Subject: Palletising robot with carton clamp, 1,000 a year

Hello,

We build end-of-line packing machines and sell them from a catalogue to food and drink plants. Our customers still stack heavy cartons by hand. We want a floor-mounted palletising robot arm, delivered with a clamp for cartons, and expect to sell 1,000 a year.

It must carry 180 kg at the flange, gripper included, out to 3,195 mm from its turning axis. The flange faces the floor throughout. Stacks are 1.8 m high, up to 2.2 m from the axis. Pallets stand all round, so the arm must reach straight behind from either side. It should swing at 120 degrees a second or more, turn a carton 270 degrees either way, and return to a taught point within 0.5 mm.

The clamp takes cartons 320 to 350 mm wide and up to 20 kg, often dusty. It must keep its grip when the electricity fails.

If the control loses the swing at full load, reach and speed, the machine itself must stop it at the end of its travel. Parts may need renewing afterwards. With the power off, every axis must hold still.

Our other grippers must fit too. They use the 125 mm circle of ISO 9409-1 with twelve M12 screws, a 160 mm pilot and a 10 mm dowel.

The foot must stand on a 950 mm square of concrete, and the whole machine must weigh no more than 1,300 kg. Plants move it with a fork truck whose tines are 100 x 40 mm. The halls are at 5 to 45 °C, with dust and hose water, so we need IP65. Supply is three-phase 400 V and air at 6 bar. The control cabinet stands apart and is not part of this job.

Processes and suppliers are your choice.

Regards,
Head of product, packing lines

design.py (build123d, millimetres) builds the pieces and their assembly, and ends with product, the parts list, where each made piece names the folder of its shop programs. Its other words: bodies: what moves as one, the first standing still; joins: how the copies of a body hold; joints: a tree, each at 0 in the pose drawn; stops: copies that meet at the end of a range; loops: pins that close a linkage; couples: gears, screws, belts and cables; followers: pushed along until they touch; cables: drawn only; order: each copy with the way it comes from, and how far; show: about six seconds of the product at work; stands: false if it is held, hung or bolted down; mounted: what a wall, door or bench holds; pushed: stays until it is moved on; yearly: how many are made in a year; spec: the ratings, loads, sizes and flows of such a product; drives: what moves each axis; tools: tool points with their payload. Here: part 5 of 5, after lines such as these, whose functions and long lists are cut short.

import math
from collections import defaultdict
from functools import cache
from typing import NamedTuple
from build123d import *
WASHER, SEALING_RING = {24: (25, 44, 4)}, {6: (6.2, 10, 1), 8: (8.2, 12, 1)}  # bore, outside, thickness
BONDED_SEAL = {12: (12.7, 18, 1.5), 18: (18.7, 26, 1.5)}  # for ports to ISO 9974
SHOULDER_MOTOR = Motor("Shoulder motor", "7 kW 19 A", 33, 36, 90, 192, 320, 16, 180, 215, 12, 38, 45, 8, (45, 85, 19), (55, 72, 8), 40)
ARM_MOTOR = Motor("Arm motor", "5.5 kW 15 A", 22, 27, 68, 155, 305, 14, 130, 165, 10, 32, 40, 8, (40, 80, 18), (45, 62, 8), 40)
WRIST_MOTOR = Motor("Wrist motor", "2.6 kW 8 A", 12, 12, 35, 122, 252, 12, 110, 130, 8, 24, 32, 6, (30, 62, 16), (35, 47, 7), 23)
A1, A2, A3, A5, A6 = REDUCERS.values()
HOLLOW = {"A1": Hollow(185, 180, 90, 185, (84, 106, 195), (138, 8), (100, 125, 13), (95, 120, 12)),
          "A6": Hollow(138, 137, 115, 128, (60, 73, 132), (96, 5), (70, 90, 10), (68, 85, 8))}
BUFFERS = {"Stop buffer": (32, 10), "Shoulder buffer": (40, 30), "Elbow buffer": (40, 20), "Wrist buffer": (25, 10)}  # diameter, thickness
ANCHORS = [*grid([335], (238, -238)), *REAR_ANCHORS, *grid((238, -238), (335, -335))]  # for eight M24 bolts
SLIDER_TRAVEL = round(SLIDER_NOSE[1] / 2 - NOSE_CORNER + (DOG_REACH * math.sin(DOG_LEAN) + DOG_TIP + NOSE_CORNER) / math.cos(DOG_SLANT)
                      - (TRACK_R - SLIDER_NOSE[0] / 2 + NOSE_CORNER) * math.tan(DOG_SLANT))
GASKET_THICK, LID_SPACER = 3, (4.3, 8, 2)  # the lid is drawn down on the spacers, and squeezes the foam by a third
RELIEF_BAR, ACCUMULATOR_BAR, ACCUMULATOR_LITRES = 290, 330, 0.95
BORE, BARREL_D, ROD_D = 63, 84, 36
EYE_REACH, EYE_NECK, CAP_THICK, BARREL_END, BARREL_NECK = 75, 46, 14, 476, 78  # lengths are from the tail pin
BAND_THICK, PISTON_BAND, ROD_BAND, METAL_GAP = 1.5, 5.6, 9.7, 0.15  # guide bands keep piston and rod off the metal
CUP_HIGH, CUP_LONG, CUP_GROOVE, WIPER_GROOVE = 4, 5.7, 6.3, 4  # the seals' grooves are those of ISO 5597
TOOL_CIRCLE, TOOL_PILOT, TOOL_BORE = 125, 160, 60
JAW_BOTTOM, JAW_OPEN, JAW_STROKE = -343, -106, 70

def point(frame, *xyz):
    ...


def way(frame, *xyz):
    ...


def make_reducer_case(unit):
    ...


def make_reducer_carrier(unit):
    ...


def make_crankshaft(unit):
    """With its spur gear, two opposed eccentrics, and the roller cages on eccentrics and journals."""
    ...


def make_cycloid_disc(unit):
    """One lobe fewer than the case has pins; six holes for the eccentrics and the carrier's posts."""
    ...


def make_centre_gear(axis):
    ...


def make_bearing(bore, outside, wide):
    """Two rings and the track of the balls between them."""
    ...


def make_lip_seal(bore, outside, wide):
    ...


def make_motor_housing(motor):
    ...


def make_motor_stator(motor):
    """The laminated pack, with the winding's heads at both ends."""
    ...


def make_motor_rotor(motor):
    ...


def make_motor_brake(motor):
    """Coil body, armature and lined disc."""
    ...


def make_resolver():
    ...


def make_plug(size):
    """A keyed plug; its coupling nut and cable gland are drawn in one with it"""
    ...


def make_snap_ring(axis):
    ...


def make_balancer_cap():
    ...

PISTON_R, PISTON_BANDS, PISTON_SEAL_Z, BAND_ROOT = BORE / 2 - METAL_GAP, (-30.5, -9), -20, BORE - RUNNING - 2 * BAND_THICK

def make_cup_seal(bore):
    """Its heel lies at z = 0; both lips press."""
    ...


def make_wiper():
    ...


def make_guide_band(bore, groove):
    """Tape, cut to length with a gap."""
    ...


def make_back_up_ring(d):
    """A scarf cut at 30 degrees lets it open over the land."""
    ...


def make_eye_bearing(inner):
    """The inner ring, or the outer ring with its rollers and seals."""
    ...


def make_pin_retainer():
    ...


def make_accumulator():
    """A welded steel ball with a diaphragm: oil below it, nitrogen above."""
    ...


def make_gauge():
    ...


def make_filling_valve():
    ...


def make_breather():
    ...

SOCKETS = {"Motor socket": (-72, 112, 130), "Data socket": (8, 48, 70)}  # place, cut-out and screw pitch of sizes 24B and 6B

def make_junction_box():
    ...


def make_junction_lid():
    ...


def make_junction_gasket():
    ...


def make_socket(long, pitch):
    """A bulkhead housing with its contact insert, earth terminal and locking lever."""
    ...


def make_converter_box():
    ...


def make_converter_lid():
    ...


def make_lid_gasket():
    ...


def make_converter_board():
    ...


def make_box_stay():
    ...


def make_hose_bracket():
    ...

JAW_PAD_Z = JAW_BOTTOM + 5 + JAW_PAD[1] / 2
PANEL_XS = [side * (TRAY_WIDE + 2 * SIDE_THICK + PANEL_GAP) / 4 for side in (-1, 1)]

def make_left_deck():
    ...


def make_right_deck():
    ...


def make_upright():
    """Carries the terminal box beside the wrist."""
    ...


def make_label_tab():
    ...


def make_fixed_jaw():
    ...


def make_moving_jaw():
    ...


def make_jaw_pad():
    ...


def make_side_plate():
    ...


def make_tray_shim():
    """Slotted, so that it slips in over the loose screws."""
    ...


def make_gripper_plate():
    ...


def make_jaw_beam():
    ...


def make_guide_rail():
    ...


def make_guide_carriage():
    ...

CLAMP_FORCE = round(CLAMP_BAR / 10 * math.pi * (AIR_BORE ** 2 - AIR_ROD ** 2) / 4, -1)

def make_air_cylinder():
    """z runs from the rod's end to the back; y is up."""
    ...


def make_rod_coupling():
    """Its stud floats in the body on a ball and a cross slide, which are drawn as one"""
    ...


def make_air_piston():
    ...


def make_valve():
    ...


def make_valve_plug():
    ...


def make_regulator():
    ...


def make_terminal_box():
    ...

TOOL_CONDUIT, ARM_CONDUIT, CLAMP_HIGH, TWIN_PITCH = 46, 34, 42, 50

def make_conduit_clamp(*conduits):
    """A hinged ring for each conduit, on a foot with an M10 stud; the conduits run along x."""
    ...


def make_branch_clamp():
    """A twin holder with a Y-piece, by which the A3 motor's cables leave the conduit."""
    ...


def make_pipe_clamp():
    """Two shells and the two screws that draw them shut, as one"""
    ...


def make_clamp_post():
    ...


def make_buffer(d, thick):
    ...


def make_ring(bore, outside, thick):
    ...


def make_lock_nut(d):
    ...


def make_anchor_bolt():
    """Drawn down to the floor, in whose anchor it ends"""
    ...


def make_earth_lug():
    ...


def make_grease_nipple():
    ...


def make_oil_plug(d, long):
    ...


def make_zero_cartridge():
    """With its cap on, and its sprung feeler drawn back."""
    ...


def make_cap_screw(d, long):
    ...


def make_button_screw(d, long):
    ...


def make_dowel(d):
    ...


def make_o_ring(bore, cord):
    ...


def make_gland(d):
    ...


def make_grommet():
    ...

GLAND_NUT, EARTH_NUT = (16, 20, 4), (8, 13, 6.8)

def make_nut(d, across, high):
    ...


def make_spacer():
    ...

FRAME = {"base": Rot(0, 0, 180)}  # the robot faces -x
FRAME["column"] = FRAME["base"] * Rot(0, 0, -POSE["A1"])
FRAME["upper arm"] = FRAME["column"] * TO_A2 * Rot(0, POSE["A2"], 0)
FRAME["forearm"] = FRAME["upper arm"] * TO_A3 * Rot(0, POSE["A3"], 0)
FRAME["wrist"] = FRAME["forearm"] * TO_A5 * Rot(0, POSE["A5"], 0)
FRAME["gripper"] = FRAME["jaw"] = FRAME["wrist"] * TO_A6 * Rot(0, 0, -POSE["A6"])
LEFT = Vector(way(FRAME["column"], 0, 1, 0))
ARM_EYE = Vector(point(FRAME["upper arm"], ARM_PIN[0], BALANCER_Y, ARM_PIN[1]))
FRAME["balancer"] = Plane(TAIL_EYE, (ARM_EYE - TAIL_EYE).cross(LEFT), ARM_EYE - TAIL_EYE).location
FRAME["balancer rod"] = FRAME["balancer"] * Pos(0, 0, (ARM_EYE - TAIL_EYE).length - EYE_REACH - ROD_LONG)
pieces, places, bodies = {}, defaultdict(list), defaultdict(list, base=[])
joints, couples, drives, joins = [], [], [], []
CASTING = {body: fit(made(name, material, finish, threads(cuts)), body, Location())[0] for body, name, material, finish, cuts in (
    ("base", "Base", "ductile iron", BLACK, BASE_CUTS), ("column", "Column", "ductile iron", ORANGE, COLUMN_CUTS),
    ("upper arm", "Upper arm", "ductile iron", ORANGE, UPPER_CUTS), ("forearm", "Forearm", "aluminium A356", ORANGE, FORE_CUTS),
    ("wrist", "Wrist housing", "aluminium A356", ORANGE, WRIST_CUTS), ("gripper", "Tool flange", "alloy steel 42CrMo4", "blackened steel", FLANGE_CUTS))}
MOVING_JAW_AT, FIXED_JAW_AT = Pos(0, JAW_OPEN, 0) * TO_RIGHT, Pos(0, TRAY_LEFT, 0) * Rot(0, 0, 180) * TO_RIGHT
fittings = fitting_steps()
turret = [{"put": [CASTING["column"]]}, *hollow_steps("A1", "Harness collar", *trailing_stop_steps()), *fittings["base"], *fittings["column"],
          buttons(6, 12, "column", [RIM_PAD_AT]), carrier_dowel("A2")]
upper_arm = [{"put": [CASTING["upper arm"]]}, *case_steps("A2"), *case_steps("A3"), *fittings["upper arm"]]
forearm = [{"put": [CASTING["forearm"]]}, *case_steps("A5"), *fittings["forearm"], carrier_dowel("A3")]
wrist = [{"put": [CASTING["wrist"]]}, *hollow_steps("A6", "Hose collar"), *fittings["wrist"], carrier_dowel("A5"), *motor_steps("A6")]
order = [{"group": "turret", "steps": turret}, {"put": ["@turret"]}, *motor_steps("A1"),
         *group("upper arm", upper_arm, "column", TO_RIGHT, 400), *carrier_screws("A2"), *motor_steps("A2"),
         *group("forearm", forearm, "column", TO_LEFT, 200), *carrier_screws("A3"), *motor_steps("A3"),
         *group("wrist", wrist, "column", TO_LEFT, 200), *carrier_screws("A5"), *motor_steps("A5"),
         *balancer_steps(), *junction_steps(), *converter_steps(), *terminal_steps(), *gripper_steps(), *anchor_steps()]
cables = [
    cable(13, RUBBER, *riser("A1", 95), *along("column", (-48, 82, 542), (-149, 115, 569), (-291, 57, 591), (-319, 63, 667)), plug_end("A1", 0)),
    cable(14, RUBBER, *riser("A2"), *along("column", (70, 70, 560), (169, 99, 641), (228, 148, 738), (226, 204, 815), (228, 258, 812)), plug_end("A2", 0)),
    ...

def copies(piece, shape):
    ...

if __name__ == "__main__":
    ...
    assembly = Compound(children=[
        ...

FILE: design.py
        *copies("Balancer cap", make_balancer_cap()),  # Balancer cap
        *copies("Pin retainer", make_pin_retainer()),  # Pin retainer
        *copies("Junction box", make_junction_box()),  # Junction box
        *copies("Junction lid", make_junction_lid()),  # Junction lid
        *copies("Junction gasket", make_junction_gasket()),  # Junction gasket
        *copies("Converter box", make_converter_box()),  # Converter box
        *copies("Converter board", make_converter_board()),  # Converter board
        *copies("Box stay", make_box_stay()),  # Box stay
        *copies("Lid gasket", make_lid_gasket()),  # Lid gasket
        *copies("Converter lid", make_converter_lid()),  # Converter lid
        *copies("Hose bracket", make_hose_bracket()),  # Hose bracket
        *copies("Upright", make_upright()),  # Upright
        *copies("Label tab", make_label_tab()),  # Label tab
        *copies("Gripper plate", make_gripper_plate()),  # Gripper plate
        *copies("Jaw beam", make_jaw_beam()),  # Jaw beam
        *copies("Side plate", make_side_plate()),  # Side plate
        *copies("Tray shim", make_tray_shim()),  # Tray shim
        *copies("Left deck", make_left_deck()),  # Left deck
        *copies("Right deck", make_right_deck()),  # Right deck
        *copies("Moving jaw", make_moving_jaw()),  # Moving jaw
        *copies("Jaw pad", make_jaw_pad()),  # Jaw pad
        *copies("Fixed jaw", make_fixed_jaw()),  # Fixed jaw
        *copies("Oil plug", make_oil_plug(16, 10)),  # Oil plug
        *copies("Drain plug", make_oil_plug(10, 8)),  # Drain plug
        *copies("Conduit clamp", make_conduit_clamp(TOOL_CONDUIT)),  # Conduit clamp
        *copies("Zero cartridge", make_zero_cartridge()),  # Zero cartridge
        *copies("Stop buffer", make_buffer(*BUFFERS["Stop buffer"])),  # Stop buffer
        *copies("Shoulder buffer", make_buffer(*BUFFERS["Shoulder buffer"])),  # Shoulder buffer
        *copies("Elbow buffer", make_buffer(*BUFFERS["Elbow buffer"])),  # Elbow buffer
        *copies("Wrist buffer", make_buffer(*BUFFERS["Wrist buffer"])),  # Wrist buffer
        *copies("Pipe clamp", make_pipe_clamp()),  # Pipe clamp
        *copies("Clamp post", make_clamp_post()),  # Clamp post
        *copies("Harness clamp", make_conduit_clamp(ARM_CONDUIT)),  # Harness clamp
        *copies("Twin clamp", make_conduit_clamp(TOOL_CONDUIT, ARM_CONDUIT)),  # Twin clamp
        *copies("Branch clamp", make_branch_clamp()),  # Branch clamp
        *copies("A1 reducer case", make_reducer_case(A1)),  # A1 reducer case
        *copies("A1 reducer carrier", make_reducer_carrier(A1)),  # A1 reducer carrier
        *copies("A1 main bearing", make_bearing(A1.race_d - 2 * A1.section, A1.race_d, A1.section)),  # A1 main bearing
        *copies("A1 output seal", make_lip_seal(A1.face_d, A1.race_d, A1.section // 2)),  # A1 output seal
        *copies("A1 crankshaft", make_crankshaft(A1)),  # A1 crankshaft
        *copies("A1 cycloid disc", make_cycloid_disc(A1)),  # A1 cycloid disc
        *copies("A1 centre gear", make_centre_gear("A1")),  # A1 centre gear
        *copies("A1 centre bearing", make_bearing(*HOLLOW["A1"].bearing)),  # A1 centre bearing
        *copies("A1 snap ring", make_snap_ring("A1")),  # A1 snap ring
        *copies("A2 reducer case", make_reducer_case(A2)),  # A2 reducer case
        *copies("A2 reducer carrier", make_reducer_carrier(A2)),  # A2 reducer carrier
        *copies("A2 main bearing", make_bearing(A2.race_d - 2 * A2.section, A2.race_d, A2.section)),  # A2 main bearing
        *copies("A2 output seal", make_lip_seal(A2.face_d, A2.race_d, A2.section // 2)),  # A2 output seal
        *copies("A2 crankshaft", make_crankshaft(A2)),  # A2 crankshaft
        *copies("A2 cycloid disc", make_cycloid_disc(A2)),  # A2 cycloid disc
        *copies("A3 reducer case", make_reducer_case(A3)),  # A3 reducer case
        *copies("A3 reducer carrier", make_reducer_carrier(A3)),  # A3 reducer carrier
        *copies("A3 main bearing", make_bearing(A3.race_d - 2 * A3.section, A3.race_d, A3.section)),  # A3 main bearing
        *copies("A3 output seal", make_lip_seal(A3.face_d, A3.race_d, A3.section // 2)),  # A3 output seal
        *copies("A3 crankshaft", make_crankshaft(A3)),  # A3 crankshaft
        *copies("A3 cycloid disc", make_cycloid_disc(A3)),  # A3 cycloid disc
        *copies("A5 reducer case", make_reducer_case(A5)),  # A5 reducer case
        *copies("A5 reducer carrier", make_reducer_carrier(A5)),  # A5 reducer carrier
        *copies("A5 main bearing", make_bearing(A5.race_d - 2 * A5.section, A5.race_d, A5.section)),  # A5 main bearing
        *copies("A5 output seal", make_lip_seal(A5.face_d, A5.race_d, A5.section // 2)),  # A5 output seal
        *copies("A5 crankshaft", make_crankshaft(A5)),  # A5 crankshaft
        *copies("A5 cycloid disc", make_cycloid_disc(A5)),  # A5 cycloid disc
        *copies("A6 reducer case", make_reducer_case(A6)),  # A6 reducer case
        *copies("A6 reducer carrier", make_reducer_carrier(A6)),  # A6 reducer carrier
        *copies("A6 main bearing", make_bearing(A6.race_d - 2 * A6.section, A6.race_d, A6.section)),  # A6 main bearing
        *copies("A6 output seal", make_lip_seal(A6.face_d, A6.race_d, A6.section // 2)),  # A6 output seal
        *copies("A6 crankshaft", make_crankshaft(A6)),  # A6 crankshaft
        *copies("A6 cycloid disc", make_cycloid_disc(A6)),  # A6 cycloid disc
        *copies("A6 centre gear", make_centre_gear("A6")),  # A6 centre gear
        *copies("A6 centre bearing", make_bearing(*HOLLOW["A6"].bearing)),  # A6 centre bearing
        *copies("A6 snap ring", make_snap_ring("A6")),  # A6 snap ring
        *copies("Wrist motor stator", make_motor_stator(WRIST_MOTOR)),  # Wrist motor stator
        *copies("Wrist motor housing", make_motor_housing(WRIST_MOTOR)),  # Wrist motor housing
        *copies("Wrist motor bearing", make_bearing(*WRIST_MOTOR.bearing)),  # Wrist motor bearing
        *copies("Wrist motor brake", make_motor_brake(WRIST_MOTOR)),  # Wrist motor brake
        *copies("Wrist motor resolver", make_resolver()),  # Wrist motor resolver
        *copies("Wrist motor rotor", make_motor_rotor(WRIST_MOTOR)),  # Wrist motor rotor
        *copies("Sealing ring 6", make_ring(*SEALING_RING[6])),  # Sealing ring 6
        *copies("Power plug M23", make_plug(23)),  # Power plug M23
        *copies("Resolver plug M23", make_plug(23)),  # Resolver plug M23
        *copies("Arm motor stator", make_motor_stator(ARM_MOTOR)),  # Arm motor stator
        *copies("Arm motor housing", make_motor_housing(ARM_MOTOR)),  # Arm motor housing
        *copies("Arm motor bearing", make_bearing(*ARM_MOTOR.bearing)),  # Arm motor bearing
        *copies("Arm motor brake", make_motor_brake(ARM_MOTOR)),  # Arm motor brake
        *copies("Arm motor resolver", make_resolver()),  # Arm motor resolver
        *copies("Arm motor rotor", make_motor_rotor(ARM_MOTOR)),  # Arm motor rotor
        *copies("Sealing ring 8", make_ring(*SEALING_RING[8])),  # Sealing ring 8
        *copies("Power plug M40", make_plug(40)),  # Power plug M40
        *copies("Shoulder motor stator", make_motor_stator(SHOULDER_MOTOR)),  # Shoulder motor stator
        *copies("Shoulder motor housing", make_motor_housing(SHOULDER_MOTOR)),  # Shoulder motor housing
        *copies("Shoulder motor bearing", make_bearing(*SHOULDER_MOTOR.bearing)),  # Shoulder motor bearing
        *copies("Shoulder motor brake", make_motor_brake(SHOULDER_MOTOR)),  # Shoulder motor brake
        *copies("Shoulder motor resolver", make_resolver()),  # Shoulder motor resolver
        *copies("Shoulder motor rotor", make_motor_rotor(SHOULDER_MOTOR)),  # Shoulder motor rotor
        *copies("Washer M24", make_ring(*WASHER[24])),  # Washer M24
        *copies("Anchor bolt", make_anchor_bolt()),  # Anchor bolt
        *copies("Eye bearing", make_eye_bearing(False)),  # Eye bearing
        *copies("Eye bearing inner ring", make_eye_bearing(True)),  # Eye bearing inner ring
        *copies("Piston seal", make_cup_seal(BORE - 2 * CUP_HIGH)),  # Piston seal
        *copies("Rod seal", make_cup_seal(ROD_D)),  # Rod seal
        *copies("Rod wiper", make_wiper()),  # Rod wiper
        *copies("Piston guide band", make_guide_band(BAND_ROOT, PISTON_BAND)),  # Piston guide band
        *copies("Rod guide band", make_guide_band(ROD_D, ROD_BAND)),  # Rod guide band
        *copies("Back-up ring 63", make_back_up_ring(BORE)),  # Back-up ring 63
        *copies("Back-up ring 78", make_back_up_ring(BARREL_NECK)),  # Back-up ring 78
        *copies("Breather", make_breather()),  # Breather
        *copies("Bonded seal M12", make_ring(*BONDED_SEAL[12])),  # Bonded seal M12
        *copies("Bonded seal M18", make_ring(*BONDED_SEAL[18])),  # Bonded seal M18
        *copies("Grease nipple", make_grease_nipple()),  # Grease nipple
        *copies("Accumulator", make_accumulator()),  # Accumulator
        *copies("Gauge", make_gauge()),  # Gauge
        *copies("Filling valve", make_filling_valve()),  # Filling valve
        *copies("Motor socket", make_socket(*SOCKETS["Motor socket"][1:])),  # Motor socket
        *copies("Lock nut M4", make_lock_nut(4)),  # Lock nut M4
        *copies("Data socket", make_socket(*SOCKETS["Data socket"][1:])),  # Data socket
        *copies("Gland M16", make_gland(16)),  # Gland M16
        *copies("Gland M20", make_gland(20)),  # Gland M20
        *copies("Gland nut", make_nut(*GLAND_NUT)),  # Gland nut
        *copies("Nut M8", make_nut(*EARTH_NUT)),  # Nut M8
        *copies("EMC gland M12", make_gland(12)),  # EMC gland M12
        *copies("Earth lug", make_earth_lug()),  # Earth lug
        *copies("Gland M12", make_gland(12)),  # Gland M12
        *copies("Board spacer", make_spacer()),  # Board spacer
        *copies("Lid spacer", make_ring(*LID_SPACER)),  # Lid spacer
        *copies("Grommet", make_grommet()),  # Grommet
        *copies("Terminal box", make_terminal_box()),  # Terminal box
        *copies("Guide rail", make_guide_rail()),  # Guide rail
        *copies("Guide carriage", make_guide_carriage()),  # Guide carriage
        *copies("Air cylinder", make_air_cylinder()),  # Air cylinder
        *copies("Air piston", make_air_piston()),  # Air piston
        *copies("Air valve", make_valve()),  # Air valve
        *copies("Air regulator", make_regulator()),  # Air regulator
        *copies("Valve plug", make_valve_plug()),  # Valve plug
        *copies("Rod coupling", make_rod_coupling()),  # Rod coupling
        *copies("Hose union", make_gland(12)),  # Hose union
        *copies("Lock nut M8", make_lock_nut(8)),  # Lock nut M8
        *copies("Button screw M5x10", make_button_screw(5, 10)),  # Button screw M5x10
        *copies("Button screw M6x12", make_button_screw(6, 12)),  # Button screw M6x12
        *copies("Button screw M8x20", make_button_screw(8, 20)),  # Button screw M8x20
        *copies("Dowel 10x20", make_dowel(10)),  # Dowel 10x20
        *copies("Dowel 5x10", make_dowel(5)),  # Dowel 5x10
        *copies("Lip seal 95x120x12", make_lip_seal(95, 120, 12)),  # Lip seal 95x120x12
        *copies("Lip seal 35x47x7", make_lip_seal(35, 47, 7)),  # Lip seal 35x47x7
        *copies("Lip seal 45x62x8", make_lip_seal(45, 62, 8)),  # Lip seal 45x62x8
        *copies("Lip seal 55x72x8", make_lip_seal(55, 72, 8)),  # Lip seal 55x72x8
        *copies("Lip seal 68x85x8", make_lip_seal(68, 85, 8)),  # Lip seal 68x85x8
        *copies("O-ring 113x2", make_o_ring(113, 2)),  # O-ring 113x2
        *copies("O-ring 128x3", make_o_ring(128, 3)),  # O-ring 128x3
        *copies("O-ring 133x2", make_o_ring(133, 2)),  # O-ring 133x2
        *copies("O-ring 156x3", make_o_ring(156, 3)),  # O-ring 156x3
        *copies("O-ring 21.5x2", make_o_ring(21.5, 2)),  # O-ring 21.5x2
        *copies("O-ring 176x3", make_o_ring(176, 3)),  # O-ring 176x3
        *copies("O-ring 183x2", make_o_ring(183, 2)),  # O-ring 183x2
        *copies("O-ring 189x3", make_o_ring(189, 3)),  # O-ring 189x3
        *copies("O-ring 195x3", make_o_ring(195, 3)),  # O-ring 195x3
        *copies("O-ring 214x3", make_o_ring(214, 3)),  # O-ring 214x3
        *copies("O-ring 275x3", make_o_ring(275, 3)),  # O-ring 275x3
        *copies("O-ring 290x3", make_o_ring(290, 3)),  # O-ring 290x3
        *copies("O-ring 345x3", make_o_ring(345, 3)),  # O-ring 345x3
        *copies("O-ring 425x3", make_o_ring(425, 3)),  # O-ring 425x3
        *copies("O-ring 58x3", make_o_ring(58, 3)),  # O-ring 58x3
        *copies("O-ring 14x3", make_o_ring(14, 3)),  # O-ring 14x3
        *copies("O-ring 69x3", make_o_ring(69, 3)),  # O-ring 69x3
        *copies("O-ring 103x3", make_o_ring(103, 3)),  # O-ring 103x3
        *copies("O-ring 73x3", make_o_ring(73, 3)),  # O-ring 73x3
        *copies("Screw M10x20", make_cap_screw(10, 20)),  # Screw M10x20
        *copies("Screw M10x25", make_cap_screw(10, 25)),  # Screw M10x25
        *copies("Screw M10x30", make_cap_screw(10, 30)),  # Screw M10x30
        *copies("Screw M10x60 painted", make_cap_screw(10, 60)),  # Screw M10x60 painted
        *copies("Screw M12x25", make_cap_screw(12, 25)),  # Screw M12x25
        *copies("Screw M12x30", make_cap_screw(12, 30)),  # Screw M12x30
        *copies("Screw M12x50", make_cap_screw(12, 50)),  # Screw M12x50
        *copies("Screw M12x70 painted", make_cap_screw(12, 70)),  # Screw M12x70 painted
        *copies("Screw M16x55", make_cap_screw(16, 55)),  # Screw M16x55
        *copies("Screw M3x6", make_cap_screw(3, 6)),  # Screw M3x6
        *copies("Screw M4x12", make_cap_screw(4, 12)),  # Screw M4x12
        *copies("Screw M4x16", make_cap_screw(4, 16)),  # Screw M4x16
        *copies("Screw M4x35", make_cap_screw(4, 35)),  # Screw M4x35
        *copies("Screw M6x16", make_cap_screw(6, 16)),  # Screw M6x16
        *copies("Screw M6x20", make_cap_screw(6, 20)),  # Screw M6x20
        *copies("Screw M6x40", make_cap_screw(6, 40)),  # Screw M6x40
        *copies("Screw M6x40 painted", make_cap_screw(6, 40)),  # Screw M6x40 painted
        *copies("Screw M6x90", make_cap_screw(6, 90)),  # Screw M6x90
        *copies("Screw M8x110", make_cap_screw(8, 110)),  # Screw M8x110
        *copies("Screw M8x130", make_cap_screw(8, 130)),  # Screw M8x130
        *copies("Screw M8x16", make_cap_screw(8, 16)),  # Screw M8x16
        *copies("Screw M8x20", make_cap_screw(8, 20)),  # Screw M8x20
        *copies("Screw M8x25", make_cap_screw(8, 25)),  # Screw M8x25
        *copies("Screw M8x30", make_cap_screw(8, 30)),  # Screw M8x30
        *copies("Screw M8x40", make_cap_screw(8, 40)),  # Screw M8x40
        *copies("Screw M8x40 painted", make_cap_screw(8, 40)),  # Screw M8x40 painted
    ])

LEVEL = lambda a2, a3: {"A2": a2, "A3": a3, "A5": -a2 - a3}  # the flange keeps facing the floor
product = {
    "name": "Five-axis palletising robot, 180 kg, with carton clamp",
    "yearly": 1000,
    "pieces": pieces, "bodies": bodies, "joins": joins, "joints": joints, "couples": couples, "drives": drives, "cables": cables, "order": order,
    "loops": [{"between": ["balancer rod", "upper arm"], "at": ARM_EYE, "axis": LEFT}],
    "stops": [{"joint": "jaw", "at": end, "between": ["Air piston-1", "Air cylinder-1"]} for end in (0, JAW_STROKE)]
    + [{"joint": "trailing stop", "at": end, "between": [f"Track buffer-{k}", "Base-1"]} for k, end in enumerate((-SLIDER_TRAVEL, SLIDER_TRAVEL), 1)],
    "followers": [{"joint": "trailing stop", "between": ["Trailing stop-1", "A1 reducer case-1"], "pushed": True}],
    "tools": [{"on": "Tool flange-1", "at": point(FRAME["gripper"], 0, 0, 0), "payload_kg": 180}],
    "show": [{"move": LEVEL(55, 35), "seconds": 1.2}, {"move": {"jaw": 60}, "seconds": 0.4}, {"move": LEVEL(40, 5), "seconds": 0.7},
             {"move": {"A1": 85, "A6": -190, **LEVEL(60, -15)}, "seconds": 2}, {"move": LEVEL(90, -5), "seconds": 0.8},
             {"move": {"jaw": 0}, "seconds": 0.4}, {"move": LEVEL(60, -15), "seconds": 0.6}, {"move": {"A1": 0, "A6": 0, **LEVEL(0, 0)}, "seconds": 2}],
    "stands": False, "mounted": ["Base-1", *(f"Anchor bolt-{k + 1}" for k in range(len(ANCHORS)))],
    "spec": {"grams": 1_093_000 + 27_000,
             "volts": 400, "ip": 65,
             "mates": [["Tool flange-1", f"PCD {TOOL_CIRCLE}"]],
             "loads": [{"in": "Balancer barrel-1", "bar": RELIEF_BAR},
                       *({"on": f"{name}-1", "newtons": CLAMP_FORCE / 2, "way": way(FRAME["gripper"] * at, 0, 0, 1), "at": point(FRAME["gripper"] * at, PANEL_XS[0], JAW_PAD_Z, 0)}
                         for name, at in (("Fixed jaw", FIXED_JAW_AT), ("Moving jaw", MOVING_JAW_AT)))]},
}
